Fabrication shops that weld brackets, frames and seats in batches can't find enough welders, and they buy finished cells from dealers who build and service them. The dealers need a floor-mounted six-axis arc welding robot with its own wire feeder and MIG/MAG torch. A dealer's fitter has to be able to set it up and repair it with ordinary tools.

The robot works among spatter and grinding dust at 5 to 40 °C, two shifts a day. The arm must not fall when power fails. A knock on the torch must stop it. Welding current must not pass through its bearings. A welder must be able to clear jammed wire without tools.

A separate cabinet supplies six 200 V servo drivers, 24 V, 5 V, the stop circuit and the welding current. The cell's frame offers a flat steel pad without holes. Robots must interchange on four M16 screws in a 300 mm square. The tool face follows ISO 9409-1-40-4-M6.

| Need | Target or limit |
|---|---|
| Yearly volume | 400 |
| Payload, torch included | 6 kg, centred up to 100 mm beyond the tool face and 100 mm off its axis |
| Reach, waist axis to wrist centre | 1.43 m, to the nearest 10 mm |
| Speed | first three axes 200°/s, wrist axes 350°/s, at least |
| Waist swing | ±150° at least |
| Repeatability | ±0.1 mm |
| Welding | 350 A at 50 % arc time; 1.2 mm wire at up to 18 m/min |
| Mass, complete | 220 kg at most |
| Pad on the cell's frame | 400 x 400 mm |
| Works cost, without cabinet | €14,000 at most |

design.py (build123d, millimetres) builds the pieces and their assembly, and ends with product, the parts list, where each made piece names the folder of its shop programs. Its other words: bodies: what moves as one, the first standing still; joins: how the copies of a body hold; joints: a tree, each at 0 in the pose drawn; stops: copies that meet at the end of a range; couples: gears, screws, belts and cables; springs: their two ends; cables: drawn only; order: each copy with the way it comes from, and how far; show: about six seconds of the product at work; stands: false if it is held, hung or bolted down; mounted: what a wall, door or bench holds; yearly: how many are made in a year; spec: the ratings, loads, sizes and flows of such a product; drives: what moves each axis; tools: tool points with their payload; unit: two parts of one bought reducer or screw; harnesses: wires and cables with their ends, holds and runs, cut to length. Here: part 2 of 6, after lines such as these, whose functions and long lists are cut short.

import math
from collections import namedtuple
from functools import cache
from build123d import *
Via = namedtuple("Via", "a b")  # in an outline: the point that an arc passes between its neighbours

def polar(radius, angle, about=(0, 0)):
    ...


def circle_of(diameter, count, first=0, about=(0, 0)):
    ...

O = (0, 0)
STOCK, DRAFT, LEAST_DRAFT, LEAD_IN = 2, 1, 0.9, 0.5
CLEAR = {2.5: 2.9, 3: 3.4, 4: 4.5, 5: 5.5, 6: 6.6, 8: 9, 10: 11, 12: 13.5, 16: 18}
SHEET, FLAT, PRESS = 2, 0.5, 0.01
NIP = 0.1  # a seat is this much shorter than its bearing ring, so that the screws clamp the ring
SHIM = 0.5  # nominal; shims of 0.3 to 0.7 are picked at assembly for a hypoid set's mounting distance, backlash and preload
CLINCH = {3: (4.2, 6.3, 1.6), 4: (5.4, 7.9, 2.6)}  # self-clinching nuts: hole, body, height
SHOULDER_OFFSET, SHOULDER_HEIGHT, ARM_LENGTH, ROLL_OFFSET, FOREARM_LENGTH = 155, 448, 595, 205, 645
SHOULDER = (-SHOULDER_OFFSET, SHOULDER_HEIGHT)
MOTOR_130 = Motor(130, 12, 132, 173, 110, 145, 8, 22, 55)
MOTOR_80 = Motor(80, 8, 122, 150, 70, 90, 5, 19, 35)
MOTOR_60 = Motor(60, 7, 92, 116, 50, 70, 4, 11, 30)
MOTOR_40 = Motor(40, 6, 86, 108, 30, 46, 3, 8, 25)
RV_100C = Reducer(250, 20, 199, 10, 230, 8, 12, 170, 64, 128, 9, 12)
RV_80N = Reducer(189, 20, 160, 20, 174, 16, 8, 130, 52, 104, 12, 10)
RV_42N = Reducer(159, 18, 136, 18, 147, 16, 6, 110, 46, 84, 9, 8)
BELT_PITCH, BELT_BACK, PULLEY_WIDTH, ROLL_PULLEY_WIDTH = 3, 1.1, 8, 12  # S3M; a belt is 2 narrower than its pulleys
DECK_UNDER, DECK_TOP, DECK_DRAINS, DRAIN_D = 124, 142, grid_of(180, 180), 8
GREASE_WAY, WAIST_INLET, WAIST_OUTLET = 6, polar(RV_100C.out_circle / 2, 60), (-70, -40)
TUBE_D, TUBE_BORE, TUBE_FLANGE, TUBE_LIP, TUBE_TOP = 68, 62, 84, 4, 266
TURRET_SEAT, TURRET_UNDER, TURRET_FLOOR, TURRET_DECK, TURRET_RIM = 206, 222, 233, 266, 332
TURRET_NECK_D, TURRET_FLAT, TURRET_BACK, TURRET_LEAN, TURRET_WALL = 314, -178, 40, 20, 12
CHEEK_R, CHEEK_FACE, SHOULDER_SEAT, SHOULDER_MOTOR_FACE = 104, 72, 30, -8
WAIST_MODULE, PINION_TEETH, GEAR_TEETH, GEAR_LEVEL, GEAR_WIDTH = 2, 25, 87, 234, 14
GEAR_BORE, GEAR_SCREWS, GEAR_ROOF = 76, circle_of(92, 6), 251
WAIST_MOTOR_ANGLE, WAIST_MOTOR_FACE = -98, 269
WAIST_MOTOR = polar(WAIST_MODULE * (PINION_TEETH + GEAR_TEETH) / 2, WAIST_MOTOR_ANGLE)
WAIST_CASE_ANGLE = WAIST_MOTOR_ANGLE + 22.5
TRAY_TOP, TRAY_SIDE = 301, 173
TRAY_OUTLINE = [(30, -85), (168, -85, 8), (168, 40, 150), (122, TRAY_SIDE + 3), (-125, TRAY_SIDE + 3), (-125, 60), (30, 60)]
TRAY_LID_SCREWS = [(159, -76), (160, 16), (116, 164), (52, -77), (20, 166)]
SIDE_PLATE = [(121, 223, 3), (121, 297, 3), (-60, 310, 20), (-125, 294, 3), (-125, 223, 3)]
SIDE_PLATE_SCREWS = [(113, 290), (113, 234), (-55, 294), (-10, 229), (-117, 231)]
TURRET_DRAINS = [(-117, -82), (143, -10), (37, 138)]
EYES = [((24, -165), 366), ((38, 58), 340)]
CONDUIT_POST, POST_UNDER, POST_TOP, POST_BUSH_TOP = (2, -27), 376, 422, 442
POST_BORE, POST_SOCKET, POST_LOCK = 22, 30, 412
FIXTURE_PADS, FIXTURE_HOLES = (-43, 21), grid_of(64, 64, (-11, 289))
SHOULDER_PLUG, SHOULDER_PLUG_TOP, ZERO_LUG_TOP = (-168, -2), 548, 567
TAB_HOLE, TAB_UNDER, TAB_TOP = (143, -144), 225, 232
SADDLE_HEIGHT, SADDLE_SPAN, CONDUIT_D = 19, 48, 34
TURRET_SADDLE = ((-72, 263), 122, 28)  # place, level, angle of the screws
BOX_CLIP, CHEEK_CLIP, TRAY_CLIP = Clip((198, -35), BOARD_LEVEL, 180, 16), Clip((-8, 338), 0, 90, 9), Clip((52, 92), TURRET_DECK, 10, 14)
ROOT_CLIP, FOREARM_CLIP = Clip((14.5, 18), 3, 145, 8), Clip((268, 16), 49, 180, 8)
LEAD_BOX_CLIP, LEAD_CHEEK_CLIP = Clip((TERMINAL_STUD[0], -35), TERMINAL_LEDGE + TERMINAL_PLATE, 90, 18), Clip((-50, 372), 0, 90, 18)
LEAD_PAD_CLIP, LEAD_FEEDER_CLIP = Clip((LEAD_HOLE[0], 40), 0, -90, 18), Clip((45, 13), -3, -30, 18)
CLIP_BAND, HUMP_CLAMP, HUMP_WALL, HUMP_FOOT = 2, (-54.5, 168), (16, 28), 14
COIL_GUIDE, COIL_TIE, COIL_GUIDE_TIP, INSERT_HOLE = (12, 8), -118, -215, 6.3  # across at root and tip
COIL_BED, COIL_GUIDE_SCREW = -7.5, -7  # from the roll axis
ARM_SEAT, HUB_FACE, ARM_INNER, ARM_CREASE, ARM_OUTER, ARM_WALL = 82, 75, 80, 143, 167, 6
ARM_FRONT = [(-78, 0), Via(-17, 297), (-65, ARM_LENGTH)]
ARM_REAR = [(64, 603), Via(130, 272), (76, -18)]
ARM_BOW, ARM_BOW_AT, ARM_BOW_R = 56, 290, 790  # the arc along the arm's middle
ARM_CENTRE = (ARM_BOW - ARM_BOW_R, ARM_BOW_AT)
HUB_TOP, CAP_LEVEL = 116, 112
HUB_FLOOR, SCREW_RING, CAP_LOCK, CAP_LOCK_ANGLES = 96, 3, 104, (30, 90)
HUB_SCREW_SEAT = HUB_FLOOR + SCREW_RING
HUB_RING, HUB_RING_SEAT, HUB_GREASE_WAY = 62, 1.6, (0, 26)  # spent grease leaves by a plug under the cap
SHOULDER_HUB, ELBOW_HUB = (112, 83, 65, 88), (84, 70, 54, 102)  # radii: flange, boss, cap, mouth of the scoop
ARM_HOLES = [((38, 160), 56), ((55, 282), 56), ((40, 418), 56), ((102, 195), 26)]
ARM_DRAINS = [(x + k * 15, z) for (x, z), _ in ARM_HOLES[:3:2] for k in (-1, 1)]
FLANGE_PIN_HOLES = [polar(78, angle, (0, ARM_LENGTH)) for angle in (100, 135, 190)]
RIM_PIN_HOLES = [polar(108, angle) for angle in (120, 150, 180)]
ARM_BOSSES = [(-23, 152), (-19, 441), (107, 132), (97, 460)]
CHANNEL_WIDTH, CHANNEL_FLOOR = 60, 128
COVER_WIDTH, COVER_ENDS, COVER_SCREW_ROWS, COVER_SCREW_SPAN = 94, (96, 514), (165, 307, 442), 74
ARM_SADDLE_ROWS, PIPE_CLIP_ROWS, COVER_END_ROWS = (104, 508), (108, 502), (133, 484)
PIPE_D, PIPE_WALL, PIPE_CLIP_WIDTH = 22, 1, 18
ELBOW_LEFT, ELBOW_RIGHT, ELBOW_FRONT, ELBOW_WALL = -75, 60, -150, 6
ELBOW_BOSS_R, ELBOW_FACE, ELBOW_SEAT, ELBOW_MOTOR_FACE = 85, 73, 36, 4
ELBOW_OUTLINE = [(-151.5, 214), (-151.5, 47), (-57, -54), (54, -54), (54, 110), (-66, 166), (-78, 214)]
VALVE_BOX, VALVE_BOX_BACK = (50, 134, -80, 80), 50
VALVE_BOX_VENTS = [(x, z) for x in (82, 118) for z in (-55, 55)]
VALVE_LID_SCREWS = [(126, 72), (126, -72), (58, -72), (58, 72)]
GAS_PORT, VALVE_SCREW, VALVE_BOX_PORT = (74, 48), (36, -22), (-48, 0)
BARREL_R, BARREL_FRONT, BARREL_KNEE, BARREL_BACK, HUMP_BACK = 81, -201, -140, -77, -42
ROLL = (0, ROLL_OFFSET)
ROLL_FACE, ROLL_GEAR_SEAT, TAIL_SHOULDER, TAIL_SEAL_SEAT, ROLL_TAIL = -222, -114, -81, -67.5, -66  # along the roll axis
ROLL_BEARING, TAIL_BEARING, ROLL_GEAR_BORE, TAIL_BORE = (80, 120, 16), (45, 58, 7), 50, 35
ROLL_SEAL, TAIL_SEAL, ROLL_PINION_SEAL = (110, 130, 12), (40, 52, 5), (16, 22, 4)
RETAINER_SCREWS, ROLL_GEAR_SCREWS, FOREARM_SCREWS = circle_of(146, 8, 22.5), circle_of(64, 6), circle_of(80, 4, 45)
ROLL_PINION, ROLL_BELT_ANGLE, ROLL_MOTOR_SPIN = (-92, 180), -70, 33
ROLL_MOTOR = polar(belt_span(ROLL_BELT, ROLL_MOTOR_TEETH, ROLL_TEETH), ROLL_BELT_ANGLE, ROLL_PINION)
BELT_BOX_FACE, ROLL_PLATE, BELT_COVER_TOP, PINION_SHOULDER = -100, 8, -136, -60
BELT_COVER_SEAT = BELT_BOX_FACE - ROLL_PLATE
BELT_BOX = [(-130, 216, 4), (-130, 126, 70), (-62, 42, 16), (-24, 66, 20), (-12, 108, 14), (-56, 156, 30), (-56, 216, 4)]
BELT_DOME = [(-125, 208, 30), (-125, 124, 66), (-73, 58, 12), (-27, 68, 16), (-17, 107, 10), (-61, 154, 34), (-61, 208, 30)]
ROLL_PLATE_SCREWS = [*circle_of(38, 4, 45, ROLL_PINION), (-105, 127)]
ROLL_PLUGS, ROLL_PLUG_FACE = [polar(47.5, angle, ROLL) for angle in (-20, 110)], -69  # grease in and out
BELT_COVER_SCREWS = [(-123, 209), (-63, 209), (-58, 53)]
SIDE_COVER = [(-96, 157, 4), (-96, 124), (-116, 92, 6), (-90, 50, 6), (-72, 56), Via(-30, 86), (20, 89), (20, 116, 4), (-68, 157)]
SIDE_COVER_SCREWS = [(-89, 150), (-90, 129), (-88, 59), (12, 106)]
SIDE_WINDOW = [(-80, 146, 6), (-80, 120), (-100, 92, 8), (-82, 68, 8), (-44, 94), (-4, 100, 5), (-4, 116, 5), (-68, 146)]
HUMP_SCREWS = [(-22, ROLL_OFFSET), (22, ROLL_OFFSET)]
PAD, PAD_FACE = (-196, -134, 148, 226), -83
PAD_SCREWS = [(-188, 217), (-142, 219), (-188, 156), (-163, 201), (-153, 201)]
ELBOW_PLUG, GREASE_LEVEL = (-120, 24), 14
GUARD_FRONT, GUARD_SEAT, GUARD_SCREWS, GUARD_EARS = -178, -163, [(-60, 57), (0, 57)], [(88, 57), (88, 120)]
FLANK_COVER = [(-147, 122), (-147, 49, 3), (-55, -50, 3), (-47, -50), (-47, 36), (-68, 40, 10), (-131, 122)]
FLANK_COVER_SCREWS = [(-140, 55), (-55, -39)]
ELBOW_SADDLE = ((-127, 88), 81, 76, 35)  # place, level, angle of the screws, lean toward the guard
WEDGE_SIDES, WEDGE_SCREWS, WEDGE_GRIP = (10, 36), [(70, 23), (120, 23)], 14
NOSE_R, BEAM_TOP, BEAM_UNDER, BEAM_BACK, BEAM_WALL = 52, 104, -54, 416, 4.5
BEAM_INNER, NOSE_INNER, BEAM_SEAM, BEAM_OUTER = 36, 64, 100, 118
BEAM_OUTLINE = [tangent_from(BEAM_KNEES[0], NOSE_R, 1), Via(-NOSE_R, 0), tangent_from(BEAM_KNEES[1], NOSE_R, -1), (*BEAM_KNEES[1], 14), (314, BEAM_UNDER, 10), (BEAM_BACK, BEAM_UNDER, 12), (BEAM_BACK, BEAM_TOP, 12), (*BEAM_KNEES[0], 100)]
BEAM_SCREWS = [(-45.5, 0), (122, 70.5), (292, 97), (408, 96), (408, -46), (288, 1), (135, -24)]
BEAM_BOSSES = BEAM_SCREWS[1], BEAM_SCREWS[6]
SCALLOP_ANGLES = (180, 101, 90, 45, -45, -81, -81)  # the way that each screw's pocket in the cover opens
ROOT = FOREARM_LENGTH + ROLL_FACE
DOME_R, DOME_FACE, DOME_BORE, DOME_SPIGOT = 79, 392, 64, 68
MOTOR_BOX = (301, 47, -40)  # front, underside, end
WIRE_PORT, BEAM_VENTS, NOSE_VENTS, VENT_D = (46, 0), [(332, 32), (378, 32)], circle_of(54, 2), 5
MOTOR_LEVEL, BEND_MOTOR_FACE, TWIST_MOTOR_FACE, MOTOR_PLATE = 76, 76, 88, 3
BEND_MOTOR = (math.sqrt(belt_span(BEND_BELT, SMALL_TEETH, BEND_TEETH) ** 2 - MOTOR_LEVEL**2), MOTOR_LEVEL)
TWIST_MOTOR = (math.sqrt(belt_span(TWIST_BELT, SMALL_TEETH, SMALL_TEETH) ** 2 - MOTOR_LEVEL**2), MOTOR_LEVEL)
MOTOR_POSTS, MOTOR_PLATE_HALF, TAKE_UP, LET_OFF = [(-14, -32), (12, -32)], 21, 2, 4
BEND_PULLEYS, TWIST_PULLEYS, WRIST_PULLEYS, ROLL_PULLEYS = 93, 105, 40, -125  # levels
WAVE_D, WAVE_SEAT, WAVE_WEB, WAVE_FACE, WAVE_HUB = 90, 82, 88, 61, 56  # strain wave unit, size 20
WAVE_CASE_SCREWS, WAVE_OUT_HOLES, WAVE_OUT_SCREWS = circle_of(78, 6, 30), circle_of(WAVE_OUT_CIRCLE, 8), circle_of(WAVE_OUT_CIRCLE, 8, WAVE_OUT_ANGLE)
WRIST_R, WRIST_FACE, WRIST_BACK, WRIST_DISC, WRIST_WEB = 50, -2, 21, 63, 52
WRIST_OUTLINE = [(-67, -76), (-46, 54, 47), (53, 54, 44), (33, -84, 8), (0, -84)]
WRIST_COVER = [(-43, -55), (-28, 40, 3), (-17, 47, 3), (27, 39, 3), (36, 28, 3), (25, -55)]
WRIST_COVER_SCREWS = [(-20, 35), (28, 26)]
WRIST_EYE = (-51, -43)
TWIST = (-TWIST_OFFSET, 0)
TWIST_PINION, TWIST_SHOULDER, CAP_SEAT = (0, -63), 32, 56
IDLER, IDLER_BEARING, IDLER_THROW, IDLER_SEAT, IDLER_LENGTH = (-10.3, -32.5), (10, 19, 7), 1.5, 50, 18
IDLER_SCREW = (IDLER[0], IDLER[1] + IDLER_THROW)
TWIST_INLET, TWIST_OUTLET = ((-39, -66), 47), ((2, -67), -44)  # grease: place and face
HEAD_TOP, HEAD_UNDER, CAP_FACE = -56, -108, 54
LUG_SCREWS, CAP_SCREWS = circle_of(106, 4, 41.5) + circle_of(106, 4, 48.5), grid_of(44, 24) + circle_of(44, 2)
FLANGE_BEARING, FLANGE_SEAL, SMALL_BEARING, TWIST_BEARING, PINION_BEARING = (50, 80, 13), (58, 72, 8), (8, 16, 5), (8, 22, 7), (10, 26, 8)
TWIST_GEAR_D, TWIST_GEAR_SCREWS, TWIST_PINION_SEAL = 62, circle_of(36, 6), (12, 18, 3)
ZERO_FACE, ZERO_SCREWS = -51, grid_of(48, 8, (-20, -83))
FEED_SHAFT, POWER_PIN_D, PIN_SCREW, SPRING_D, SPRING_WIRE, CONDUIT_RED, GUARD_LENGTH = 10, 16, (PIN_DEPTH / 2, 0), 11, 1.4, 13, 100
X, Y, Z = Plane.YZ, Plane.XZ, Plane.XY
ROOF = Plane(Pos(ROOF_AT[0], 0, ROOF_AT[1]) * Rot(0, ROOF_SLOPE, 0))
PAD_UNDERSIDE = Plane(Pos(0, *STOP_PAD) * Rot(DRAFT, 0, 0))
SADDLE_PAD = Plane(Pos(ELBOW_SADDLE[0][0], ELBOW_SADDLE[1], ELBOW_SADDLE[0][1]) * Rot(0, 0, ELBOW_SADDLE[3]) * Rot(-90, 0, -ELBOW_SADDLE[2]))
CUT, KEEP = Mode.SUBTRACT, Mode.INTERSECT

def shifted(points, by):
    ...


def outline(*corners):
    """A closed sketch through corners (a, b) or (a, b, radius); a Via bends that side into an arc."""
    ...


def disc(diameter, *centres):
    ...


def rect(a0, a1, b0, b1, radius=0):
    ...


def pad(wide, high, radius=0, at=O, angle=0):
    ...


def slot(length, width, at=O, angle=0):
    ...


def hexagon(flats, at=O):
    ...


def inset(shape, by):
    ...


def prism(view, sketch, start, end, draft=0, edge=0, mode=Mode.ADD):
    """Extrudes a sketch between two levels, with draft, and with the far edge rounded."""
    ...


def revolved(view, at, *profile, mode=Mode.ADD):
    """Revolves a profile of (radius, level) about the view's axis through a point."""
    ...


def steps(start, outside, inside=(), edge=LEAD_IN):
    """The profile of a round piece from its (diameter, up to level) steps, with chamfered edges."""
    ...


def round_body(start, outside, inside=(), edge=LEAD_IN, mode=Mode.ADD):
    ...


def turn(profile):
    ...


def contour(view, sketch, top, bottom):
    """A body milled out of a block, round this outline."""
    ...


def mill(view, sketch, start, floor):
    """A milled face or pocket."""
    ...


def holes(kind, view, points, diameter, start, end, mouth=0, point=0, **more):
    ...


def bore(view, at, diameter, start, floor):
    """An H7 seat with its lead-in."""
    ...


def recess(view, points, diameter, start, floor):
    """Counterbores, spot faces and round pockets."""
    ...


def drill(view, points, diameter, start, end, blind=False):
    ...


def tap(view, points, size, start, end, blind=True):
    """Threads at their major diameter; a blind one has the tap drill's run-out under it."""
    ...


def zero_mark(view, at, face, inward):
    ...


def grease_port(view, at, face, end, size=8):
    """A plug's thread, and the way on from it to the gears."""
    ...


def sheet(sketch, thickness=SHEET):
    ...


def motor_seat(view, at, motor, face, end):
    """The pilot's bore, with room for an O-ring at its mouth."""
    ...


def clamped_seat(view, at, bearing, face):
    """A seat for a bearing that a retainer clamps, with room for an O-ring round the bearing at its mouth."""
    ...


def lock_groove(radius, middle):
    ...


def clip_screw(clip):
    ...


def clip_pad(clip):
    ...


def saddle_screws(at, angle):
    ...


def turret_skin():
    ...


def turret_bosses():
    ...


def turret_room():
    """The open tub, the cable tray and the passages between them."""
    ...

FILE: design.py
@cache
def turret_gear_rooms():
    with BuildPart() as room:
        round_body(180, [(RV_100C.pilot - 5, GEAR_ROOF - STOCK), (TUBE_D, TURRET_DECK + 5)], edge=3)
        revolved(Y, SHOULDER, *steps(-30, [(MOTOR_130.pilot - 5, 11), (RV_80N.pilot - 5, SHOULDER_SEAT + STOCK), (RV_80N.outer - 4, 100)], edge=3))
    return room.part


@cache
def turret_casting():
    with BuildPart() as casting:
        add(turret_skin())
        add(turret_bosses())
        add(turret_room(), mode=CUT)
        add(turret_gear_rooms(), mode=CUT)
    return casting.part


def make_turret():
    with BuildPart() as piece:
        add(turret_casting())
        mill(Z, pad(560, 560), TURRET_SEAT - 4, TURRET_SEAT)
        bore(Z, O, RV_100C.pilot, TURRET_SEAT, GEAR_ROOF)
        bore(Z, O, 90, GEAR_ROOF, GEAR_ROOF + 10)
        recess(Z, [O], TUBE_D + 4, GEAR_ROOF + 10, TURRET_DECK + 1)
        tap(Z, circle_of(RV_100C.circle, RV_100C.screws, WAIST_CASE_ANGLE), 12, TURRET_SEAT, TURRET_SEAT + 19)
        mill(Z, pad(82, 82, 11, WAIST_MOTOR), WAIST_MOTOR_FACE + 3, WAIST_MOTOR_FACE)
        motor_seat(Z, WAIST_MOTOR, MOTOR_80, WAIST_MOTOR_FACE, GEAR_LEVEL - 4)
        tap(Z, circle_of(MOTOR_80.circle, 4, 45, WAIST_MOTOR), 5, WAIST_MOTOR_FACE, WAIST_MOTOR_FACE - 10)
        mill(Z, rect(-52, 210, -125, 215) - rect(-200, TURRET_BACK + 2, -200, CHEEK_FACE + 3) - disc(39, EYES[1][0]), TRAY_TOP + 3, TRAY_TOP)
        drill(Z, TURRET_DRAINS, DRAIN_D, TURRET_SEAT - STOCK, TURRET_FLOOR + 1)
        tap(Z, TRAY_LID_SCREWS, 4, TRAY_TOP, TRAY_TOP - 8)
        tap(Z, [clip_screw(TRAY_CLIP)], 5, TRAY_CLIP.seat, TRAY_CLIP.seat - 9.5)
        tap(Y, [clip_screw(CHEEK_CLIP), clip_screw(LEAD_CHEEK_CLIP)], 5, CHEEK_CLIP.seat, CHEEK_CLIP.seat + 9.5)
        tap(PAD_UNDERSIDE, [clip_screw(LEAD_PAD_CLIP)], 5, 0, 9.5)
        tap(Z, [TAB_HOLE], 6, TAB_UNDER, TAB_TOP, blind=False)
        for at, top in EYES:
            tap(Z, [at], 10, top, top - 20)
        drill(Z, [CONDUIT_POST], POST_BORE, POST_TOP, POST_UNDER)
        tap(X, [(CONDUIT_POST[1], POST_LOCK)], 5, CONDUIT_POST[0] + 20, CONDUIT_POST[0] + POST_BORE / 2 - 1, blind=False)
        grease_port(Z, SHOULDER_PLUG, SHOULDER_PLUG_TOP, SHOULDER_HEIGHT + 50)
        tap(Z, [WAIST_OUTLET], 8, GEAR_ROOF, TURRET_DECK, blind=False)
        zero_mark(Y, (0, TURRET_SEAT + 5), 0.4 - TURRET_NECK_D / 2, 1)
        zero_mark(Z, (-SHOULDER_OFFSET, 54), ZERO_LUG_TOP, -1)
        recess(Y, [SHOULDER], 2 * CHEEK_R + 4, CHEEK_FACE + 3, CHEEK_FACE)
        recess(Y, [SHOULDER], RV_80N.outer + 1, CHEEK_FACE, SHOULDER_SEAT)
        bore(Y, SHOULDER, RV_80N.pilot, SHOULDER_SEAT, 9)
        tap(Y, circle_of(RV_80N.circle, RV_80N.screws, 0, SHOULDER), 8, SHOULDER_SEAT, SHOULDER_SEAT - 13)
        mill(Y, rect(-200, 200, 150, 380), TRAY_SIDE + 4, TRAY_SIDE)
        tap(Y, SIDE_PLATE_SCREWS, 4, TRAY_SIDE, TRAY_SIDE - 8)
        tap(Y, saddle_screws(TURRET_SADDLE[0], TURRET_SADDLE[2]), 4, TURRET_SADDLE[1], TURRET_SADDLE[1] - 9)
        tap(Y, FIXTURE_HOLES, 6, TURRET_FLAT - 8, TURRET_FLAT + 3)
        tap(Y, [(-241, 470), (-241, 486)], 5, -17, -9)
        mill(Y, pad(136, 136, 11, SHOULDER), SHOULDER_MOTOR_FACE - 4, SHOULDER_MOTOR_FACE)
        motor_seat(Y, SHOULDER, MOTOR_130, SHOULDER_MOTOR_FACE, 10)
        tap(Y, circle_of(MOTOR_130.circle, 4, 45, SHOULDER), 8, SHOULDER_MOTOR_FACE, SHOULDER_MOTOR_FACE + 10)
    return piece.part


def make_post_bush():
    """Insulates both wire conduits from the turret: the outer one screws into its head, and the inner one swivels in its foot."""
    r, head, low = POST_BORE / 2 - 0.05, 16, POST_UNDER - 2
    with BuildPart() as piece:
        turn([(3, low), (r - 1, low), (r, low + 1), *lock_groove(r, POST_LOCK), (r, POST_TOP), (head, POST_TOP), (head, POST_BUSH_TOP - 2), (head - 2, POST_BUSH_TOP), (3, POST_BUSH_TOP)])
        tap(Z, [O], 16, POST_BUSH_TOP, POST_BUSH_TOP - 13)
        holes("drill", Z, [O], CONDUIT_RED + 0.5, low, low + POST_SOCKET, point=True, jigged=True)
    return piece.part


def make_turret_lid():
    blank = outline(*TRAY_OUTLINE) & rect(-48, 200, -100, TRAY_SIDE - 0.5)
    return sheet(blank - rect(-200, TURRET_BACK + 4, -200, CHEEK_FACE + 5) - disc(40, EYES[1][0]) - disc(CLEAR[4], *TRAY_LID_SCREWS))


def make_turret_side_plate():
    return sheet(outline(*SIDE_PLATE) - disc(CLEAR[4], *SIDE_PLATE_SCREWS))


# ---------------------------------------------------------------- lower arm
def arm_angle(z):
    return math.degrees(math.asin((z - ARM_BOW_AT) / ARM_BOW_R))


def on_arm(z, aside=0):
    """A point beside the arm's middle line."""
    return polar(ARM_BOW_R + aside, arm_angle(z), ARM_CENTRE)


def arm_band(width, low, high):
    half = width / 2
    return outline(on_arm(low, half), Via(*on_arm(ARM_BOW_AT, half)), on_arm(high, half), on_arm(high, -half), Via(*on_arm(ARM_BOW_AT, -half)), on_arm(low, -half))


COVER_SCREWS = [on_arm(z, side * COVER_SCREW_SPAN / 2) for z in COVER_SCREW_ROWS for side in (-1, 1)]
ARM_EARTH = on_arm(185, 23)
COVER_END_SCREWS = [on_arm(z, side * 34.5) for z in COVER_END_ROWS for side in (-1, 1)]
PIPE_CLIP_SCREWS = [on_arm(z, side * 18) for z in PIPE_CLIP_ROWS for side in (-1, 1)]
ARM_SADDLE_SCREWS = [p for z in ARM_SADDLE_ROWS for p in saddle_screws(on_arm(z), arm_angle(z))]
HUBS = [(O, SHOULDER_HUB, RV_80N), ((0, ARM_LENGTH), ELBOW_HUB, RV_42N)]
CAP_LOCKS = [(Plane(Pos(x, CAP_LOCK, z) * Rot(0, 90 + way * angle, 0)), boss, cap) for ((x, z), (_, boss, cap, _), _), way in zip(HUBS, (1, -1)) for angle in CAP_LOCK_ANGLES]


@cache
def lower_arm_skin():
    narrowed = (ARM_CREASE - ARM_INNER) * math.tan(math.radians(DRAFT))
    with BuildPart() as skin:
        prism(Y, outline((-120, 0), (0, 0), ARM_REAR[2], (160, -18), (160, 603), ARM_REAR[0], (0, ARM_LENGTH), (-120, ARM_LENGTH)), ARM_INNER, ARM_OUTER)
        for edge, way, mode in ((ARM_FRONT, 1, CUT), (ARM_REAR, -1, KEEP)):
            arc = Edge.make_three_point_arc(*[(a, b, 0) for a, b in edge])
            r, top = arc.radius, ARM_OUTER + 1
            flank = [(r + way * 5, ARM_INNER - 1), (r, ARM_INNER + 2, 4), (r + way * narrowed, ARM_CREASE, 10), (r + way * (narrowed + top - ARM_CREASE), top)]
            revolved(Y, tuple(arc.arc_center)[:2], (0, ARM_INNER - 1), *flank, (0, ARM_OUTER + 1), mode=mode)
        prism(X, outline((70, -30), (HUB_TOP - 6, -30), (HUB_TOP - 6, 15, 60), (ARM_OUTER + 1, 100), (ARM_OUTER + 1, 495), (HUB_TOP - 6, 592, 50), (HUB_TOP - 6, 620), (70, 620)), -120, 160, mode=KEEP)
        for at, (flange, boss, _, _), _ in HUBS:
            revolved(Y, at, (0, HUB_FACE - STOCK), (flange - 0.3, HUB_FACE - STOCK), (flange, 87, 3), (boss + 2, 90, 10), (boss, HUB_TOP, 8), (0, HUB_TOP))
        for at in ARM_BOSSES:
            prism(Y, disc(21, at), 135, 163, 2, 3)
        for at, (_, _, cap, mouth), _ in HUBS:
            revolved(Y, at, (0, HUB_FLOOR + STOCK), (cap - 3, HUB_FLOOR + STOCK), (cap - 2, CAP_LEVEL), (cap + 1.5, CAP_LEVEL), (mouth + 1, ARM_OUTER + 2), (0, ARM_OUTER + 2), mode=CUT)
        half = CHANNEL_WIDTH / 2
        revolved(Y, ARM_CENTRE, (ARM_BOW_R - half, CHANNEL_FLOOR), (ARM_BOW_R + half, CHANNEL_FLOOR), (ARM_BOW_R + half + 1, ARM_OUTER + 1), (ARM_BOW_R - half - 1, ARM_OUTER + 1), mode=CUT)
        prism(Y, slot(48, 26, (5, 460)), ARM_INNER + 1, ARM_INNER - 1.5, 20)  # the foundry's date pad
    return skin.part


@cache
def lower_arm_room():
    with BuildPart() as room:
        hollow = inset(outline(*ARM_FRONT, *ARM_REAR), ARM_WALL + 1) & rect(-100, 200, 126, 464)
        prism(Y, hollow, ARM_INNER + ARM_WALL, CHANNEL_FLOOR - ARM_WALL, edge=4)
        prism(Y, (hollow - arm_band(CHANNEL_WIDTH + 28, 40, 560)) & rect(-100, 200, 166, 428), ARM_INNER + 20, ARM_CREASE - 2, edge=4)
        for at, d in ARM_HOLES:
            revolved(Y, at, (0, 50), (d / 2 + 2, 50), (d / 2 + 2, ARM_INNER), (d / 2, ARM_INNER + 2), (d / 2, 95), (0, 95))
    return room.part


def make_lower_arm():
    with BuildPart() as piece:
        add(lower_arm_skin())
        add(lower_arm_room(), mode=CUT)
        for at, (flange, _, cap, _), reducer in HUBS:
            mill(Y, disc(2 * flange + 130, at), HUB_FACE - 4, HUB_FACE)
            bore(Y, at, reducer.hub, HUB_FACE, ARM_SEAT)
            drill(Y, circle_of(reducer.out_circle, reducer.out_screws, 0, at), CLEAR[reducer.out_screw], ARM_SEAT, HUB_FLOOR + STOCK)
            recess(Y, [at], HUB_RING + 4, ARM_SEAT, ARM_SEAT + HUB_RING_SEAT)
            bore(Y, at, 2 * cap, CAP_LEVEL, HUB_FLOOR)
            tap(Y, [at], 8, HUB_FLOOR, ARM_SEAT + HUB_RING_SEAT, blind=False)
        for view, boss, cap in CAP_LOCKS:
            holes("drill", view, [O], CLEAR[5], boss + 2, cap + 11, point=True, jigged=True)
            tap(view, [O], 5, cap + 11, cap - 1, blind=False)
        zero_mark(Y, (0, ZERO_LUG_TOP + 3 - SHOULDER_HEIGHT), ARM_INNER, 1)
        zero_mark(X, (HUB_FACE + 4, ARM_LENGTH), ELBOW_HUB[0], -1)
        drill(Y, ARM_DRAINS, DRAIN_D, CHANNEL_FLOOR, CHANNEL_FLOOR - ARM_WALL)
        tap(Y, COVER_SCREWS, 5, ARM_OUTER, ARM_OUTER - 12)
        tap(Y, COVER_END_SCREWS, 3, ARM_OUTER, ARM_OUTER - 8)
        holes("drill", Y, FLANGE_PIN_HOLES, 3, 92, 83, point=True, jigged=True)
        holes("drill", Y, RIM_PIN_HOLES, 3, HUB_FACE, HUB_FACE + 5, point=True, jigged=True)
        tap(Y, [ARM_EARTH], 5, CHANNEL_FLOOR, CHANNEL_FLOOR - ARM_WALL, blind=False)
        tap(Y, ARM_SADDLE_SCREWS, 4, CHANNEL_FLOOR, CHANNEL_FLOOR - 9)
    return piece.part


def screw_ring(radius, reducer):
    outside = 2 * radius - 0.6
    return sheet(disc(outside) - disc(2 * reducer.out_circle - outside) - disc(CLEAR[reducer.out_screw], *circle_of(reducer.out_circle, reducer.out_screws)), SCREW_RING)


def make_shoulder_screw_ring():
    return screw_ring(SHOULDER_HUB[2], RV_80N)


def make_elbow_screw_ring():
    return screw_ring(ELBOW_HUB[2], RV_42N)


def hub_cap(radius):
    """A dust cup over the reducer's screws; air passes round it, and two set screws in its groove lock it in the hub."""
    high, r = CAP_LEVEL - HUB_SCREW_SEAT, radius - 0.05
    groove = lock_groove(r, CAP_LOCK - HUB_SCREW_SEAT)
    with BuildPart() as piece:
        turn([(0, high - 2.5), (radius - 4.5, high - 2.5), (radius - 4.5, 0), (r - LEAD_IN, 0), (r, LEAD_IN), *groove, (r, high - LEAD_IN), (r - LEAD_IN, high), (0, high)])
    return piece.part


def make_shoulder_cap():
    return hub_cap(SHOULDER_HUB[2])


def make_elbow_cap():
    return hub_cap(ELBOW_HUB[2])

def make_harness_cover():
    return sheet(arm_band(COVER_WIDTH, *COVER_ENDS) - disc(CLEAR[5], *COVER_SCREWS) - disc(CLEAR[3], *COVER_END_SCREWS) - disc(CLINCH[4][0], *PIPE_CLIP_SCREWS))


def make_cable_pipe():
    with BuildPart() as piece:
        with BuildSketch(Plane.XZ), Locations((ARM_BOW_R, 0)):
            Circle(PIPE_D / 2)
            Circle(PIPE_D / 2 - PIPE_WALL, mode=CUT)
        revolve(axis=Axis.Z, revolution_arc=arm_angle(PIPE_CLIP_ROWS[1]) - arm_angle(PIPE_CLIP_ROWS[0]))
    return piece.part


# ---------------------------------------------------------------- elbow
@cache
def elbow_housing_skin():
    with BuildPart() as skin:
        prism(Y, slot(SADDLE_SPAN + 16, 20, ELBOW_SADDLE[0], ELBOW_SADDLE[2] + 2), 50, ELBOW_SADDLE[1] + 15, DRAFT)
        prism(SADDLE_PAD, pad(100, 100), 0, 40, mode=CUT)
        for end in (ELBOW_LEFT, ELBOW_RIGHT):
            prism(Y, outline(*ELBOW_OUTLINE), 0, end, LEAST_DRAFT, 4)
        for end in (ELBOW_LEFT - STOCK, VALVE_BOX_BACK):
            prism(Y, inset(rect(*VALVE_BOX, 6), -0.7), 0, end, LEAST_DRAFT)
        prism(Y, disc(2 * ELBOW_BOSS_R + 2), 0, ELBOW_FACE + STOCK, LEAST_DRAFT)
        revolved(X, ROLL, (0, BARREL_FRONT - STOCK), (BARREL_R, BARREL_FRONT - STOCK), (BARREL_R, BARREL_KNEE, 30), (56, BARREL_BACK, 8), (0, BARREL_BACK))
        prism(X, outline((-28, 140), (28, 140), (28, ROLL_OFFSET), Via(0, ROLL_OFFSET + 28), (-28, ROLL_OFFSET)), -90, HUMP_BACK)
        prism(X, disc(70, ROLL), -90, ROLL_TAIL + 5, edge=4)
        prism(Y, inset(outline(*BELT_BOX), -1), -40, BELT_BOX_FACE - STOCK, LEAST_DRAFT)
        prism(Y, rect(*PAD, 5), -45, PAD_FACE, DRAFT)
        prism(Y, disc(22, ELBOW_PLUG), 50, ELBOW_RIGHT + 8, 5, 2)  # grease boss
        prism(X, disc(16, *ROLL_PLUGS), -100, ROLL_PLUG_FACE)
        for _, z in GUARD_EARS:
            prism(Z, outline((-140, 53), (GUARD_FRONT + 2.5, 53), (GUARD_FRONT + 2.5, 95), (-161, 95), (-147, 60)), z - 5.5, z + 5.5)
    return skin.part


def grease_way(width):
    """From the elbow's grease plug to the back of its reducer"""
    far, angle = math.hypot(*ELBOW_PLUG), math.degrees(math.atan2(ELBOW_PLUG[1], ELBOW_PLUG[0]))
    return slot(far - 52 + width, width, polar((far + 52) / 2, angle), angle)


@cache
def elbow_housing_room():
    """The roll motor's and the harness's room, open to the valve box and to the back of the roll shaft"""
    x0, x1, z0, z1 = VALVE_BOX
    with BuildPart() as room:
        prism(Y, inset(outline(*ELBOW_OUTLINE), ELBOW_WALL) & outline((-200, -22), (-52, -22), (-52, 52, 6), (60, 52), (60, 160), (-200, 160)), ELBOW_LEFT + ELBOW_WALL, ELBOW_RIGHT - ELBOW_WALL)
        prism(Y, rect(x0 + 6, x1 - 6, z0 + 6, z1 - 6, 4) - disc(16, *VALVE_LID_SCREWS), ELBOW_LEFT - 25, VALVE_BOX_BACK - ELBOW_WALL)
        prism(X, rect(-60, -8, 53, 73, 4), 30, 70)
        prism(Y, pad(64, 66, 10, ROLL_MOTOR, ROLL_MOTOR_SPIN), BELT_BOX_FACE - 25, -50)
        prism(Y, outline(*SIDE_WINDOW), 40, ELBOW_RIGHT + 25)
        prism(X, rect(10, 50, 66, 112, 8), ELBOW_FRONT - 25, -130)
        prism(Y, disc(2 * ELBOW_BOSS_R + 4), -2, 100, mode=CUT)
        prism(X, disc(124, ROLL), -160, BARREL_BACK + 5, mode=CUT)
        prism(Y, disc(13, *SIDE_COVER_SCREWS), 46, 100, mode=CUT)
        prism(X, disc(13, *GUARD_SCREWS), -160, -136, mode=CUT)
        prism(Y, disc(14, FLANK_COVER_SCREWS[0]), ELBOW_LEFT, -62, mode=CUT)
        prism(Y, disc(20, ELBOW_PLUG), GREASE_LEVEL, 100, mode=CUT)
        prism(Y, grease_way(22), GREASE_LEVEL - 12, GREASE_LEVEL + 12, mode=CUT)
        prism(Y, grease_way(12), GREASE_LEVEL - 6, GREASE_LEVEL + 7)
        prism(ROOF, disc(16, *WEDGE_SCREWS), 0, -19, mode=CUT)
        prism(X, slot(110, 32, (0, ROLL_OFFSET - 39), 90), ROLL_TAIL + 3, HUMP_BACK - 4)
        prism(X, slot(52, 30, (0, ROLL_OFFSET - 11), 90), ROLL_TAIL + 4, HUMP_BACK + 20)
        revolved(X, ROLL, (0, -230), (56, -230), (56, -98), (45, -83), (15, -83), (15, ROLL_TAIL + 14), (0, ROLL_TAIL + 14))
        prism(Y, rect(-45, 45, -100, 45, 10), ELBOW_LEFT - 25, ELBOW_MOTOR_FACE - STOCK - 3)
        prism(X, slot(40, 24, (-30, -58)), 40, 70)
        revolved(Y, O, *steps(-10, [(MOTOR_80.pilot - 5, 19), (RV_42N.pilot - 5, ELBOW_SEAT + STOCK), (RV_42N.outer - 4, 100)], edge=3))
    return room.part


def make_elbow_housing():
    with BuildPart() as piece:
        add(elbow_housing_skin())
        add(elbow_housing_room(), mode=CUT)
        recess(Y, [O], 2 * ELBOW_BOSS_R + 6, ELBOW_FACE + 3, ELBOW_FACE)
        recess(Y, [O], RV_42N.outer + 1, ELBOW_FACE, ELBOW_SEAT)
        bore(Y, O, RV_42N.pilot, ELBOW_SEAT, 17)
        tap(Y, circle_of(RV_42N.circle, RV_42N.screws), 6, ELBOW_SEAT, ELBOW_SEAT - 14)
        tap(Y, SIDE_COVER_SCREWS, 4, ELBOW_RIGHT, ELBOW_RIGHT - 8)
        tap(SADDLE_PAD, saddle_screws(O, 0), 4, 0, -8.5)
        grease_port(Y, ELBOW_PLUG, ELBOW_RIGHT + 8, GREASE_LEVEL + 5)
        for at in ROLL_PLUGS:
            grease_port(X, at, ROLL_PLUG_FACE, -94)
        zero_mark(X, (ELBOW_FACE - 4, 0), ELBOW_BOSS_R, -1)
        mill(Y, pad(86, 86, 11), ELBOW_MOTOR_FACE - 6, ELBOW_MOTOR_FACE)
        motor_seat(Y, O, MOTOR_80, ELBOW_MOTOR_FACE, 18)
        tap(Y, circle_of(MOTOR_80.circle, 4, 45), 5, ELBOW_MOTOR_FACE, ELBOW_MOTOR_FACE + 9.3)
        mill(Y, rect(-200, 60, -30, 290), BELT_BOX_FACE - 4, BELT_BOX_FACE)
        drill(Y, [ROLL_PINION], 20, BELT_BOX_FACE, -27, blind=True)
        bore(Y, ROLL_PINION, PINION_BEARING[1], BELT_BOX_FACE, PINION_SHOULDER)
        bore(Y, ROLL_PINION, ROLL_PINION_SEAL[1], PINION_SHOULDER, PINION_SHOULDER + ROLL_PINION_SEAL[2])
        tap(Y, BELT_COVER_SCREWS + ROLL_PLATE_SCREWS, 4, BELT_BOX_FACE, BELT_BOX_FACE + 10)
        mill(Y, rect(24, 160, -106, 106, 11), ELBOW_LEFT - 3, ELBOW_LEFT)
        drill(Y, VALVE_BOX_VENTS, VENT_D, VALVE_BOX_BACK, VALVE_BOX_BACK - ELBOW_WALL)
        tap(Y, VALVE_LID_SCREWS, 4, ELBOW_LEFT, ELBOW_LEFT + 8)
        tap(Y, FLANK_COVER_SCREWS, 4, ELBOW_LEFT, ELBOW_LEFT + 7)
        tap(Y, PAD_SCREWS, 4, PAD_FACE, PAD_FACE + 7)
        recess(X, [ROLL], 2 * BARREL_R + 6, BARREL_FRONT - 3, BARREL_FRONT + NIP)
        clamped_seat(X, ROLL, ROLL_BEARING, BARREL_FRONT)
        tail_floor = TAIL_SHOULDER + TAIL_BEARING[2] + 0.5  # the tail bearing's outer ring slides in its seat, and floats
        bore(X, ROLL, TAIL_BEARING[1], -83, tail_floor)
        bore(X, ROLL, TAIL_SEAL[1], tail_floor, TAIL_SEAL_SEAT)
        recess(X, [ROLL], TAIL_SEAL[0] + 4, TAIL_SEAL_SEAT, ROLL_TAIL + 1)
        tap(X, shifted(RETAINER_SCREWS, ROLL), 5, BARREL_FRONT + NIP, BARREL_FRONT + 10)
        recess(X, GUARD_SCREWS, 12, ELBOW_FRONT - 2, ELBOW_FRONT)
        tap(X, GUARD_EARS, 4, GUARD_FRONT + 2.5, GUARD_FRONT + 11)
        tap(X, GUARD_SCREWS, 4, ELBOW_FRONT, ELBOW_FRONT + 9)
        holes("drill", Y, [HUMP_CLAMP], CLEAR[4], *HUMP_WALL[::-1], jigged=True)
        holes("drill", Y, [(HUMP_CLAMP[0], ROLL_OFFSET + COIL_GUIDE_SCREW)], CLEAR[5], *HUMP_WALL[::-1], jigged=True)
        tap(X, HUMP_SCREWS, 4, HUMP_BACK, HUMP_BACK - 8)
        drill(X, [VALVE_BOX_PORT], 20, VALVE_BOX[1] + 1, VALVE_BOX[1] - 7)
        mill(ROOF, rect(32, 170, WEDGE_SIDES[0] - 10, 90, 9), 3, 0)
        tap(ROOF, WEDGE_SCREWS, 6, 0, -13)
    return piece.part


def make_valve_lid():
    x0, x1, z0, z1 = VALVE_BOX
    return sheet(rect(x0 - 2, x1, z0, z1, 6) - disc(CLEAR[4], *VALVE_LID_SCREWS) - disc(14, GAS_PORT) - disc(CLEAR[4], *shifted([VALVE_SCREW], GAS_PORT)))


def make_elbow_side_cover():
    return sheet(outline(*SIDE_COVER) - disc(CLEAR[4], *SIDE_COVER_SCREWS))


def make_elbow_back_cover():
    return sheet(outline((-28, 164, 3), (28, 164, 3), (28, ROLL_OFFSET), Via(0, ROLL_OFFSET + 28), (-28, ROLL_OFFSET)) - disc(CLEAR[4], *HUMP_SCREWS))


def make_elbow_flank_cover():
    return sheet(outline(*FLANK_COVER) - disc(CLEAR[4], *FLANK_COVER_SCREWS))


def make_pad_plate():
    return sheet(rect(*PAD, 5) - disc(CLEAR[4], *PAD_SCREWS))


def make_roll_motor_plate():
    """Preloads the pinion's bearings through a shim; the motor's slots tension the belt"""
    with BuildPart() as piece:
        contour(Y, outline(*BELT_BOX), BELT_BOX_FACE, BELT_COVER_SEAT)
        mill(Y, slot(MOTOR_60.pilot + 2.5, MOTOR_60.pilot + 0.5, ROLL_MOTOR, ROLL_BELT_ANGLE), BELT_BOX_FACE, BELT_COVER_SEAT - 0.5)
        for at in circle_of(MOTOR_60.circle, 4, 45 + ROLL_MOTOR_SPIN, ROLL_MOTOR):
            mill(Y, slot(7, 5, at, ROLL_BELT_ANGLE), BELT_BOX_FACE, BELT_COVER_SEAT - 0.5)
        drill(Y, [ROLL_PINION], 20, BELT_BOX_FACE, BELT_COVER_SEAT)
        drill(Y, BELT_COVER_SCREWS + ROLL_PLATE_SCREWS, CLEAR[4], BELT_BOX_FACE, BELT_COVER_SEAT)
    return piece.part


@cache
def belt_cover_skin():
    with BuildPart() as skin:
        prism(Y, outline(*BELT_BOX), BELT_COVER_SEAT + STOCK, BELT_COVER_SEAT - 4, DRAFT)
        prism(Y, outline(*BELT_DOME), BELT_COVER_SEAT, BELT_COVER_TOP, 3, 7)
    return skin.part


@cache
def belt_cover_room():
    with BuildPart() as room:
        prism(Y, inset(outline(*BELT_DOME), 3.1), BELT_COVER_SEAT + STOCK, BELT_COVER_TOP + 4, 3, 4)
    return room.part


def make_belt_cover():
    with BuildPart() as piece:
        add(belt_cover_skin())
        add(belt_cover_room(), mode=CUT)
        mill(Y, rect(-230, 90, -60, 320), BELT_COVER_SEAT + 4, BELT_COVER_SEAT)
        drill(Y, BELT_COVER_SCREWS, CLEAR[4], BELT_COVER_SEAT, BELT_COVER_SEAT - 4)
    return piece.part


def guard_hull(wall):
    back, front = ELBOW_FRONT - 2, GUARD_FRONT + wall
    with BuildPart() as visor:
        prism(Y, outline((back, 96), (wall - 159, 96), (front + 1, 126 + wall / 3), (front + 1, 160), (back, 160)), -80, 60)
        prism(X, rect(wall - 72, 50 - wall, 90, 142 + 2 * wall), back, GUARD_FRONT, DRAFT, mode=KEEP)
    with BuildPart() as hull:
        prism(Z, outline((back, -80), (wall - 160, -80), (wall - 163, 6, 20 + wall), (front, 40, 20 - wall), (front, 110), (back, 110)), 40, 140)
        prism(X, rect(wall - 72, 106 - wall, 47 + wall, 130 - wall), back, GUARD_FRONT, DRAFT, mode=KEEP)
        add(visor.part)
    return hull.part


@cache
def cable_guard_skin():
    with BuildPart() as skin:
        add(guard_hull(0))
        prism(X, disc(2 * BARREL_R + 3, ROLL), GUARD_FRONT, ELBOW_FRONT, DRAFT, mode=CUT)
        prism(X, disc(10, *GUARD_SCREWS), ELBOW_FRONT, GUARD_SEAT)
    return skin.part


def make_cable_guard():
    """Covers the harness where it turns from the conduit into the housing."""
    with BuildPart() as room:
        add(guard_hull(2.5))
        prism(X, rect(50, 120, 30, 160), ELBOW_FRONT, -166, DRAFT)
        for at in GUARD_SCREWS:
            prism(X, disc(10.5, at), GUARD_SEAT, ELBOW_FRONT, DRAFT, mode=CUT)
    with BuildPart() as piece:
        add(cable_guard_skin())
        add(room.part, mode=CUT)
        prism(X, disc(CLEAR[4] + 0.6, *GUARD_SCREWS, *GUARD_EARS), ELBOW_FRONT, GUARD_FRONT, 0.6, mode=CUT)
    return piece.part


def make_roll_shaft():
    """Hollow, with room for the wrist harness's coil, and a notch by which it leaves"""
    flange, gear_seat, shoulder, tail = (x - ROLL_FACE for x in (BARREL_FRONT, ROLL_GEAR_SEAT - SHIM, TAIL_SHOULDER, ROLL_TAIL))
    front = [(ROLL_SEAL[0], flange - 1), (94, flange), (ROLL_BEARING[0], flange + 18), (77, gear_seat - NIP)]
    back = [(ROLL_GEAR_BORE, gear_seat + 8), (48.5, shoulder), (TAIL_BEARING[0] + PRESS, shoulder + TAIL_BEARING[2]), (TAIL_SEAL[0], tail)]
    with BuildPart() as piece:
        turn(steps(0, front + back, [(DOME_SPIGOT, 86), (TAIL_BORE, tail)]))
        tap(Z, FOREARM_SCREWS, 8, 0, 14)
        mill(Z, slot(40, 18, (32, 0)), 0, 18)
        tap(Z, ROLL_GEAR_SCREWS, 5, gear_seat - NIP, gear_seat - 10.5)
    return piece.part


def make_coil_guide():
    """Stands still in the roll shaft: it carries the wrist harness clear of the turning bore, and the harness is coiled round its tip"""
    x, arch, (root, tip) = HUMP_CLAMP[0], HUMP_WALL[0], (d / 2 for d in COIL_GUIDE)
    with BuildPart() as piece:
        prism(X, outline(O, (root + 0.5, -3), (root + 0.5, -13, 2), (arch, -13), (arch, 0), Via(*polar(arch, 45)), (0, arch)), x - 7, x + 7)
        revolved(X, O, (0, COIL_GUIDE_TIP), (tip, COIL_GUIDE_TIP, 3), (root, COIL_TIE - 8), (root, x + 5), (0, x + 5))
        prism(X, disc(ROOT_CLIP.size, (0, COIL_BED)), COIL_GUIDE_TIP, x + 7, mode=CUT)
        prism(Y, disc(INSERT_HOLE, (x, COIL_GUIDE_SCREW)), arch, arch - 8.4, mode=CUT)  # the insert is bonded in with epoxy
    return piece.part


def make_roll_spacer():
    length = ROLL_GEAR_SEAT - SHIM - BARREL_FRONT - ROLL_BEARING[2]
    with BuildPart() as piece:
        turn(steps(0, [(89, length)], [(80.3, length)]))
    return piece.part


def make_roll_gear_shim():
    """Sets the backlash"""
    return sheet(disc(89) - disc(ROLL_GEAR_BORE + 0.4) - disc(CLEAR[5], *ROLL_GEAR_SCREWS), SHIM)


def make_roll_retainer():
    """Clamps the roll bearing's outer ring, and carries the seal."""
    with BuildPart() as piece:
        turn(steps(0, [(2 * BARREL_R, 14), (2 * BARREL_R - 3, 19)], [(112, 7), (ROLL_SEAL[1], 19)]))
        drill(Z, RETAINER_SCREWS, CLEAR[5], 19, 0)
        recess(Z, RETAINER_SCREWS, 10, 19, 12)
        zero_mark(X, (0, 10), -BARREL_R, 1)
    return piece.part


def make_pinion_spacer():
    length = PINION_SHOULDER - BELT_BOX_FACE - 2 * (PINION_BEARING[2] + SHIM)
    with BuildPart() as piece:
        turn(steps(0, [(13.5, length)], [(10.2, length)], 0.3))
    return piece.part


def make_pulley_spacer():
    length = BELT_BOX_FACE + SHIM - ROLL_PULLEYS - ROLL_PULLEY_WIDTH
    with BuildPart() as piece:
        turn(steps(0, [(13.5, length)], [(10.2, length)], 0.3))
    return piece.part


# ---------------------------------------------------------------- forearm
WRIST_MOTORS = [(BEND_MOTOR, BEND_MOTOR_FACE), (TWIST_MOTOR, TWIST_MOTOR_FACE)]


@cache
def forearm_skin():
    front, under, end = MOTOR_BOX
    with BuildPart() as rib:
        prism(Y, outline((135, -30), (310, BEAM_UNDER), (400, BEAM_UNDER), (400, BEAM_UNDER + 6), (310, BEAM_UNDER + 6), (135, -24)), -30, 60)
        prism(Z, outline((135, 42), (310, -28, 30), (400, -28), (400, 58), (135, 58)), -70, 0, mode=KEEP)
        prism(Y, outline((150, -29), (310, BEAM_UNDER + 3), (330, BEAM_UNDER + 3), (330, 5)), 52, 58)
    with BuildPart() as skin:
        prism(Y, outline(*BEAM_OUTLINE), BEAM_SEAM + STOCK, end, LEAST_DRAFT, 3)
        relief = outline((-70, NOSE_INNER + 0.5), (85, NOSE_INNER + 0.5, 30), (138, BEAM_INNER, 30), (front - 1, BEAM_INNER, 6), (front + 1, -60), (-70, -60))
        prism(Z, relief, -80, 130, mode=CUT)
        prism(X, outline((-60, under + 1), (BEAM_INNER, under - 1, 3), (BEAM_INNER, -80), (-60, -80)), front - 20, ROOT + 10, mode=CUT)
        revolved(X, O, (0, DOME_FACE), (DOME_R, DOME_FACE, 24), (DOME_R, ROOT + STOCK), (37, ROOT + STOCK), (36, ROOT + 3 + STOCK), (0, ROOT + 3 + STOCK))
        add(rib.part)
        prism(X, disc(DOME_BORE), DOME_FACE - 1, ROOT - 12, 2, mode=CUT)
        prism(Y, disc(2 * NOSE_R - 2), NOSE_INNER + 2, NOSE_INNER - STOCK, DRAFT)
        for at in BEAM_BOSSES:
            prism(Y, disc(11, at), 50, BEAM_INNER + 1, DRAFT, 1.5)
    return skin.part


@cache
def forearm_room():
    front, under, end = MOTOR_BOX
    with BuildPart() as room:
        prism(Y, inset(outline(*BEAM_OUTLINE), BEAM_WALL + 0.5) - disc(12, *BEAM_SCREWS), BEAM_INNER + BEAM_WALL, BEAM_SEAM + 25)
        prism(Z, outline((-70, WAVE_WEB + STOCK), (51, WAVE_WEB + STOCK), (51, NOSE_INNER + 5, 3), (87, NOSE_INNER + 5), (149, BEAM_INNER), (-70, BEAM_INNER)), -80, 130, mode=CUT)
        prism(Y, rect(front + 6, BEAM_BACK - 6, under + 5.5, BEAM_TOP - 5.5, 6), 60, end + BEAM_WALL)
        for at, face in WRIST_MOTORS:
            prism(Y, disc(11, *shifted(MOTOR_POSTS, at)), BEAM_INNER, face + STOCK, mode=CUT)
        prism(Y, clip_pad(FOREARM_CLIP), BEAM_INNER, FOREARM_CLIP.seat, mode=CUT)
        revolved(Y, O, *steps(40, [(WAVE_D - 5, WAVE_SEAT - STOCK), (40, 95)], edge=0))
    return room.part


def make_forearm():
    with BuildPart() as piece:
        add(forearm_skin())
        add(forearm_room(), mode=CUT)
        mill(Y, rect(-150, 520, -170, 200), BEAM_SEAM + 4, BEAM_SEAM)
        tap(Y, BEAM_SCREWS, 4, BEAM_SEAM, BEAM_SEAM - 9)
        drill(Y, BEAM_VENTS, VENT_D, BEAM_INNER + BEAM_WALL, BEAM_INNER)
        drill(Y, NOSE_VENTS, VENT_D, WAVE_WEB + STOCK, WAVE_SEAT - STOCK)
        recess(Y, WAVE_CASE_SCREWS, 10, WAVE_WEB + 3, WAVE_WEB)
        drill(Y, WAVE_CASE_SCREWS, CLEAR[4], WAVE_WEB, WAVE_SEAT - STOCK)
        for at, face in WRIST_MOTORS:
            recess(Y, shifted(MOTOR_POSTS, at), 12, face + 3, face)
            tap(Y, shifted(MOTOR_POSTS, at), 4, face, face - 9)
        mill(Y, disc(150), NOSE_INNER - 4, NOSE_INNER)
        bore(Y, O, WAVE_D, NOSE_INNER, WAVE_SEAT)
        mill(X, disc(220), ROOT + 6, ROOT + 3)
        mill(X, disc(220) - disc(DOME_SPIGOT - 0.1), ROOT + 3, ROOT)
        drill(X, FOREARM_SCREWS, CLEAR[8], ROOT, DOME_FACE)
        drill(X, [WIRE_PORT], 16, ROOT, BEAM_BACK - 14, blind=True)
        tap(Y, [clip_screw(FOREARM_CLIP)], 5, FOREARM_CLIP.seat, FOREARM_CLIP.seat - 9.5)
        tap(X, [clip_screw(ROOT_CLIP)], 5, ROOT + ROOT_CLIP.seat, ROOT + ROOT_CLIP.seat - 9.5)
        holes("drill", Y, BEAM_BOSSES, 3, BEAM_INNER + 1, BEAM_INNER + 4, point=True, jigged=True)
        zero_mark(Y, (ROOT - 3.5, 0), -DOME_R, 1)
        zero_mark(X, (NOSE_INNER + 4, 0), 0.5 - NOSE_R, 1)
    return piece.part


@cache
def forearm_cover_skin():
    with BuildPart() as skin:
        prism(Y, outline(*BEAM_OUTLINE), BEAM_SEAM - STOCK, BEAM_OUTER, 2, 9)
    return skin.part


@cache
def forearm_cover_room():
    with BuildPart() as room:
        prism(Y, inset(outline(*BEAM_OUTLINE), 3.5), BEAM_SEAM - STOCK, BEAM_OUTER - 3.5, 2, 6)
        for at in BEAM_SCREWS:
            prism(Y, disc(21, at), BEAM_OUTER, BEAM_SEAM - 3, 2, mode=CUT)
    return room.part


def make_forearm_cover():
    with BuildPart() as piece:
        add(forearm_cover_skin())
        add(forearm_cover_room(), mode=CUT)
        mill(Y, rect(-150, 520, -170, 200), BEAM_SEAM - 4, BEAM_SEAM)
        drill(Y, BEAM_SCREWS, CLEAR[4], BEAM_SEAM, BEAM_OUTER)
        for at, angle in zip(BEAM_SCREWS, SCALLOP_ANGLES):
            mill(Y, slot(44, 14, polar(15, angle, at), angle), BEAM_OUTER, BEAM_SEAM + 9)
    return piece.part


def make_wrist_motor_plate():
    """Its slots let the belt off far enough to pass the pulleys' flanges, and tension it"""
    blank = rect(-MOTOR_PLATE_HALF, MOTOR_PLATE_HALF, -39, MOTOR_PLATE_HALF, 5) - [slot(CLEAR[4] + TAKE_UP + LET_OFF, CLEAR[4], at) for at in shifted(MOTOR_POSTS, ((LET_OFF - TAKE_UP) / 2, 0))]
    return sheet(blank - disc(MOTOR_40.pilot + 0.3) - disc(CLEAR[3], *circle_of(MOTOR_40.circle, 4, 45)), MOTOR_PLATE)


def make_pivot_shaft():
    """Takes the twist drive through the bend axis"""
    end, seat = TWIST_PULLEYS + PULLEY_WIDTH, SMALL_BEARING[0] + PRESS / 2
    with BuildPart() as piece:
        turn(steps(WRIST_PULLEYS + 0.5, [(seat, WAVE_FACE), (10, BEND_PULLEYS + 3), (seat, end)], edge=0.3))
        for low, high in ((WRIST_PULLEYS - 8, WRIST_PULLEYS + PULLEY_WIDTH + 1), (end - 7, end + 8)):
            mill(X, rect(-12, 12, low, high), 4, 4 - FLAT)
        tap(Z, [O], 4, WRIST_PULLEYS + 0.5, WRIST_PULLEYS + PULLEY_WIDTH)
    return piece.part


def make_pivot_spacer():
    """The screw in the pivot shaft's end clamps pulley, spacer and inner ring to the shoulder"""
    length = WAVE_FACE - SMALL_BEARING[2] - WRIST_PULLEYS - PULLEY_WIDTH
    with BuildPart() as piece:
        turn([(4.05, 0), (5.2, 0), (5.2, length), (4.05, length)])
    return piece.part


# ---------------------------------------------------------------- wrist
def lugs(about=O):
    return [pad(16, 14, 3, polar(51, angle, about), angle) for angle in range(45, 360, 90)]


@cache
def wrist_body_skin():
    with BuildPart() as skin:
        prism(Y, outline(*WRIST_OUTLINE), WRIST_BACK, WRIST_FACE, DRAFT, 3)
        prism(Y, outline((-34, 36, 3), (-34, -34, 3), (-28, -42), (-28, -81, 4), (28, -81, 4), (28, -42), (34, -34, 3), (34, 36, 3)), WRIST_BACK, CAP_FACE + STOCK, DRAFT)
        prism(Y, pad(66, 68, 3), 50, 59)
        prism(Y, disc(2 * WRIST_R - 1), 58.5, WRIST_DISC + STOCK, DRAFT)
        revolved(Z, TWIST, (0, HEAD_TOP), (WRIST_R - 1, HEAD_TOP, 16), (WRIST_R - 1, -77), (WRIST_R, -78), (WRIST_R, HEAD_UNDER - STOCK), (0, HEAD_UNDER - STOCK))
        for lug in lugs(TWIST):
            prism(Z, lug, HEAD_UNDER - STOCK, -79, edge=1.5)
        prism(Y, rect(-50, 10, -100, -76, 2), -35, ZERO_FACE - STOCK)
        prism(Y, disc(19, WRIST_EYE), WRIST_BACK + 2, WRIST_FACE - 5, edge=2)
        for at, face in (TWIST_INLET, TWIST_OUTLET):
            prism(Y, disc(14, at), 0, face)
    return skin.part


@cache
def wrist_body_room():
    with BuildPart() as room:
        prism(Y, disc(50), -20, WRIST_WEB - STOCK)
        prism(Y, rect(-24, 19, -46, 0, 8), -20, IDLER_SEAT - 1.5)
        prism(Y, rect(-13, 13, TWIST_PINION[1], 0), WRIST_PULLEYS - 1, IDLER_SEAT - 1.5)
        prism(Z, disc(TWIST_GEAR_D - 3, TWIST), HEAD_UNDER - 25, -74)
        prism(Z, disc(66, TWIST), HEAD_UNDER - 25, -80)
    return room.part

def make_wrist_body():
    with BuildPart() as piece:
        add(wrist_body_skin())
        add(wrist_body_room(), mode=CUT)
        mill(Y, disc(240), WRIST_DISC + 4, WRIST_DISC)
        bore(Y, O, WAVE_HUB, WRIST_DISC, WAVE_FACE)
        drill(Y, [O], 13, WAVE_FACE, WRIST_WEB - STOCK)
        bore(Y, O, SMALL_BEARING[1] - PRESS, WAVE_FACE, WAVE_FACE - SMALL_BEARING[2])
        drill(Y, WAVE_OUT_SCREWS, CLEAR[4], WAVE_FACE, WRIST_WEB - STOCK)
        mill(Y, rect(-50, 50, -104, -43.5, 9), WRIST_DISC, CAP_FACE)
        drill(Y, [TWIST_PINION], 14, CAP_FACE, 7, blind=True)
        bore(Y, TWIST_PINION, 30, CAP_FACE, WRIST_PULLEYS - 1.5)
        bore(Y, TWIST_PINION, TWIST_BEARING[1], WRIST_PULLEYS - 1.5, TWIST_SHOULDER)
        bore(Y, TWIST_PINION, TWIST_PINION_SEAL[1], TWIST_SHOULDER, TWIST_SHOULDER - TWIST_PINION_SEAL[2])
        tap(Y, shifted(CAP_SCREWS, TWIST_PINION), 3, CAP_FACE, CAP_FACE - 7)
        recess(Y, [O], 55, WRIST_FACE, WRIST_WEB)
        recess(Y, [IDLER_SCREW], 18, IDLER_SEAT - 2, IDLER_SEAT)
        tap(Y, [IDLER_SCREW], 4, IDLER_SEAT, IDLER_SEAT + 8.5)
        tap(Y, WRIST_COVER_SCREWS, 4, WRIST_FACE, WRIST_FACE + 8)
        drill(Y, [WRIST_EYE], 10, WRIST_FACE - 5, WRIST_BACK + 2)
        mill(Y, rect(-80, 40, -130, -50), ZERO_FACE - 3, ZERO_FACE)
        tap(Y, ZERO_SCREWS, 2.5, ZERO_FACE, ZERO_FACE + 6)
        mill(Z, pad(240, 240, 0, TWIST), HEAD_UNDER - 3, HEAD_UNDER + NIP)
        recess(Z, [TWIST], 71, HEAD_UNDER + NIP, -78)
        recess(Z, [TWIST], TWIST_GEAR_D + 2, -78, -67.5)
        clamped_seat(Z, TWIST, FLANGE_BEARING, HEAD_UNDER)
        tap(Z, shifted(LUG_SCREWS, TWIST), 3, HEAD_UNDER + NIP, HEAD_UNDER + 11)
        grease_port(Y, *TWIST_INLET, 18)
        grease_port(Y, *TWIST_OUTLET, -16, 6)
        zero_mark(X, (WRIST_DISC - 2, 0), 0.5 - WRIST_R, 1)
    return piece.part


def make_wrist_cover():
    return sheet(outline(*WRIST_COVER) - disc(21, WRIST_EYE) - disc(CLEAR[4], *WRIST_COVER_SCREWS))


def make_pinion_cap():
    """Preloads the twist pinion's bearings through a shim; z runs outward from the wrist's face."""
    with BuildPart() as piece:
        contour(Z, pad(54, 37, 5), -5, 8)
        mill(Z, pad(100, 90) - disc(29.96), -5, 0)
        recess(Z, [O], 14, -5, 5.8)
        bore(Z, O, TWIST_BEARING[1], -5, CAP_SEAT - CAP_FACE)
        drill(Z, CAP_SCREWS, CLEAR[3], 0, 4)
        mill(Z, pad(100, 90) - disc(35), 8, 3)
        mill(Z, pad(100, 90) - disc(20), 8, 6)
    return piece.part


def make_idler_eccentric():
    """A 13 mm box spanner turns it until the idler has tensioned the wrist belt, and a key through the spanner locks its screw"""
    shoulder = IDLER_SEAT - WRIST_PULLEYS - (PULLEY_WIDTH - IDLER_BEARING[2]) / 2
    with BuildPart() as piece:
        turn(steps(0, [(IDLER_BEARING[0] + PRESS, shoulder), (12, shoulder + 1.5), (15.4, IDLER_LENGTH)], edge=0.3))
        mill(Z, pad(70, 70) - hexagon(13), IDLER_LENGTH, shoulder + 1)
        drill(Z, [(0, IDLER_THROW)], 4.2, IDLER_LENGTH, 0)
    return piece.part


def make_twist_gear_shim():
    """Sets the backlash"""
    return sheet(disc(58) - disc(20.4) - disc(CLEAR[4], *TWIST_GEAR_SCREWS), SHIM)
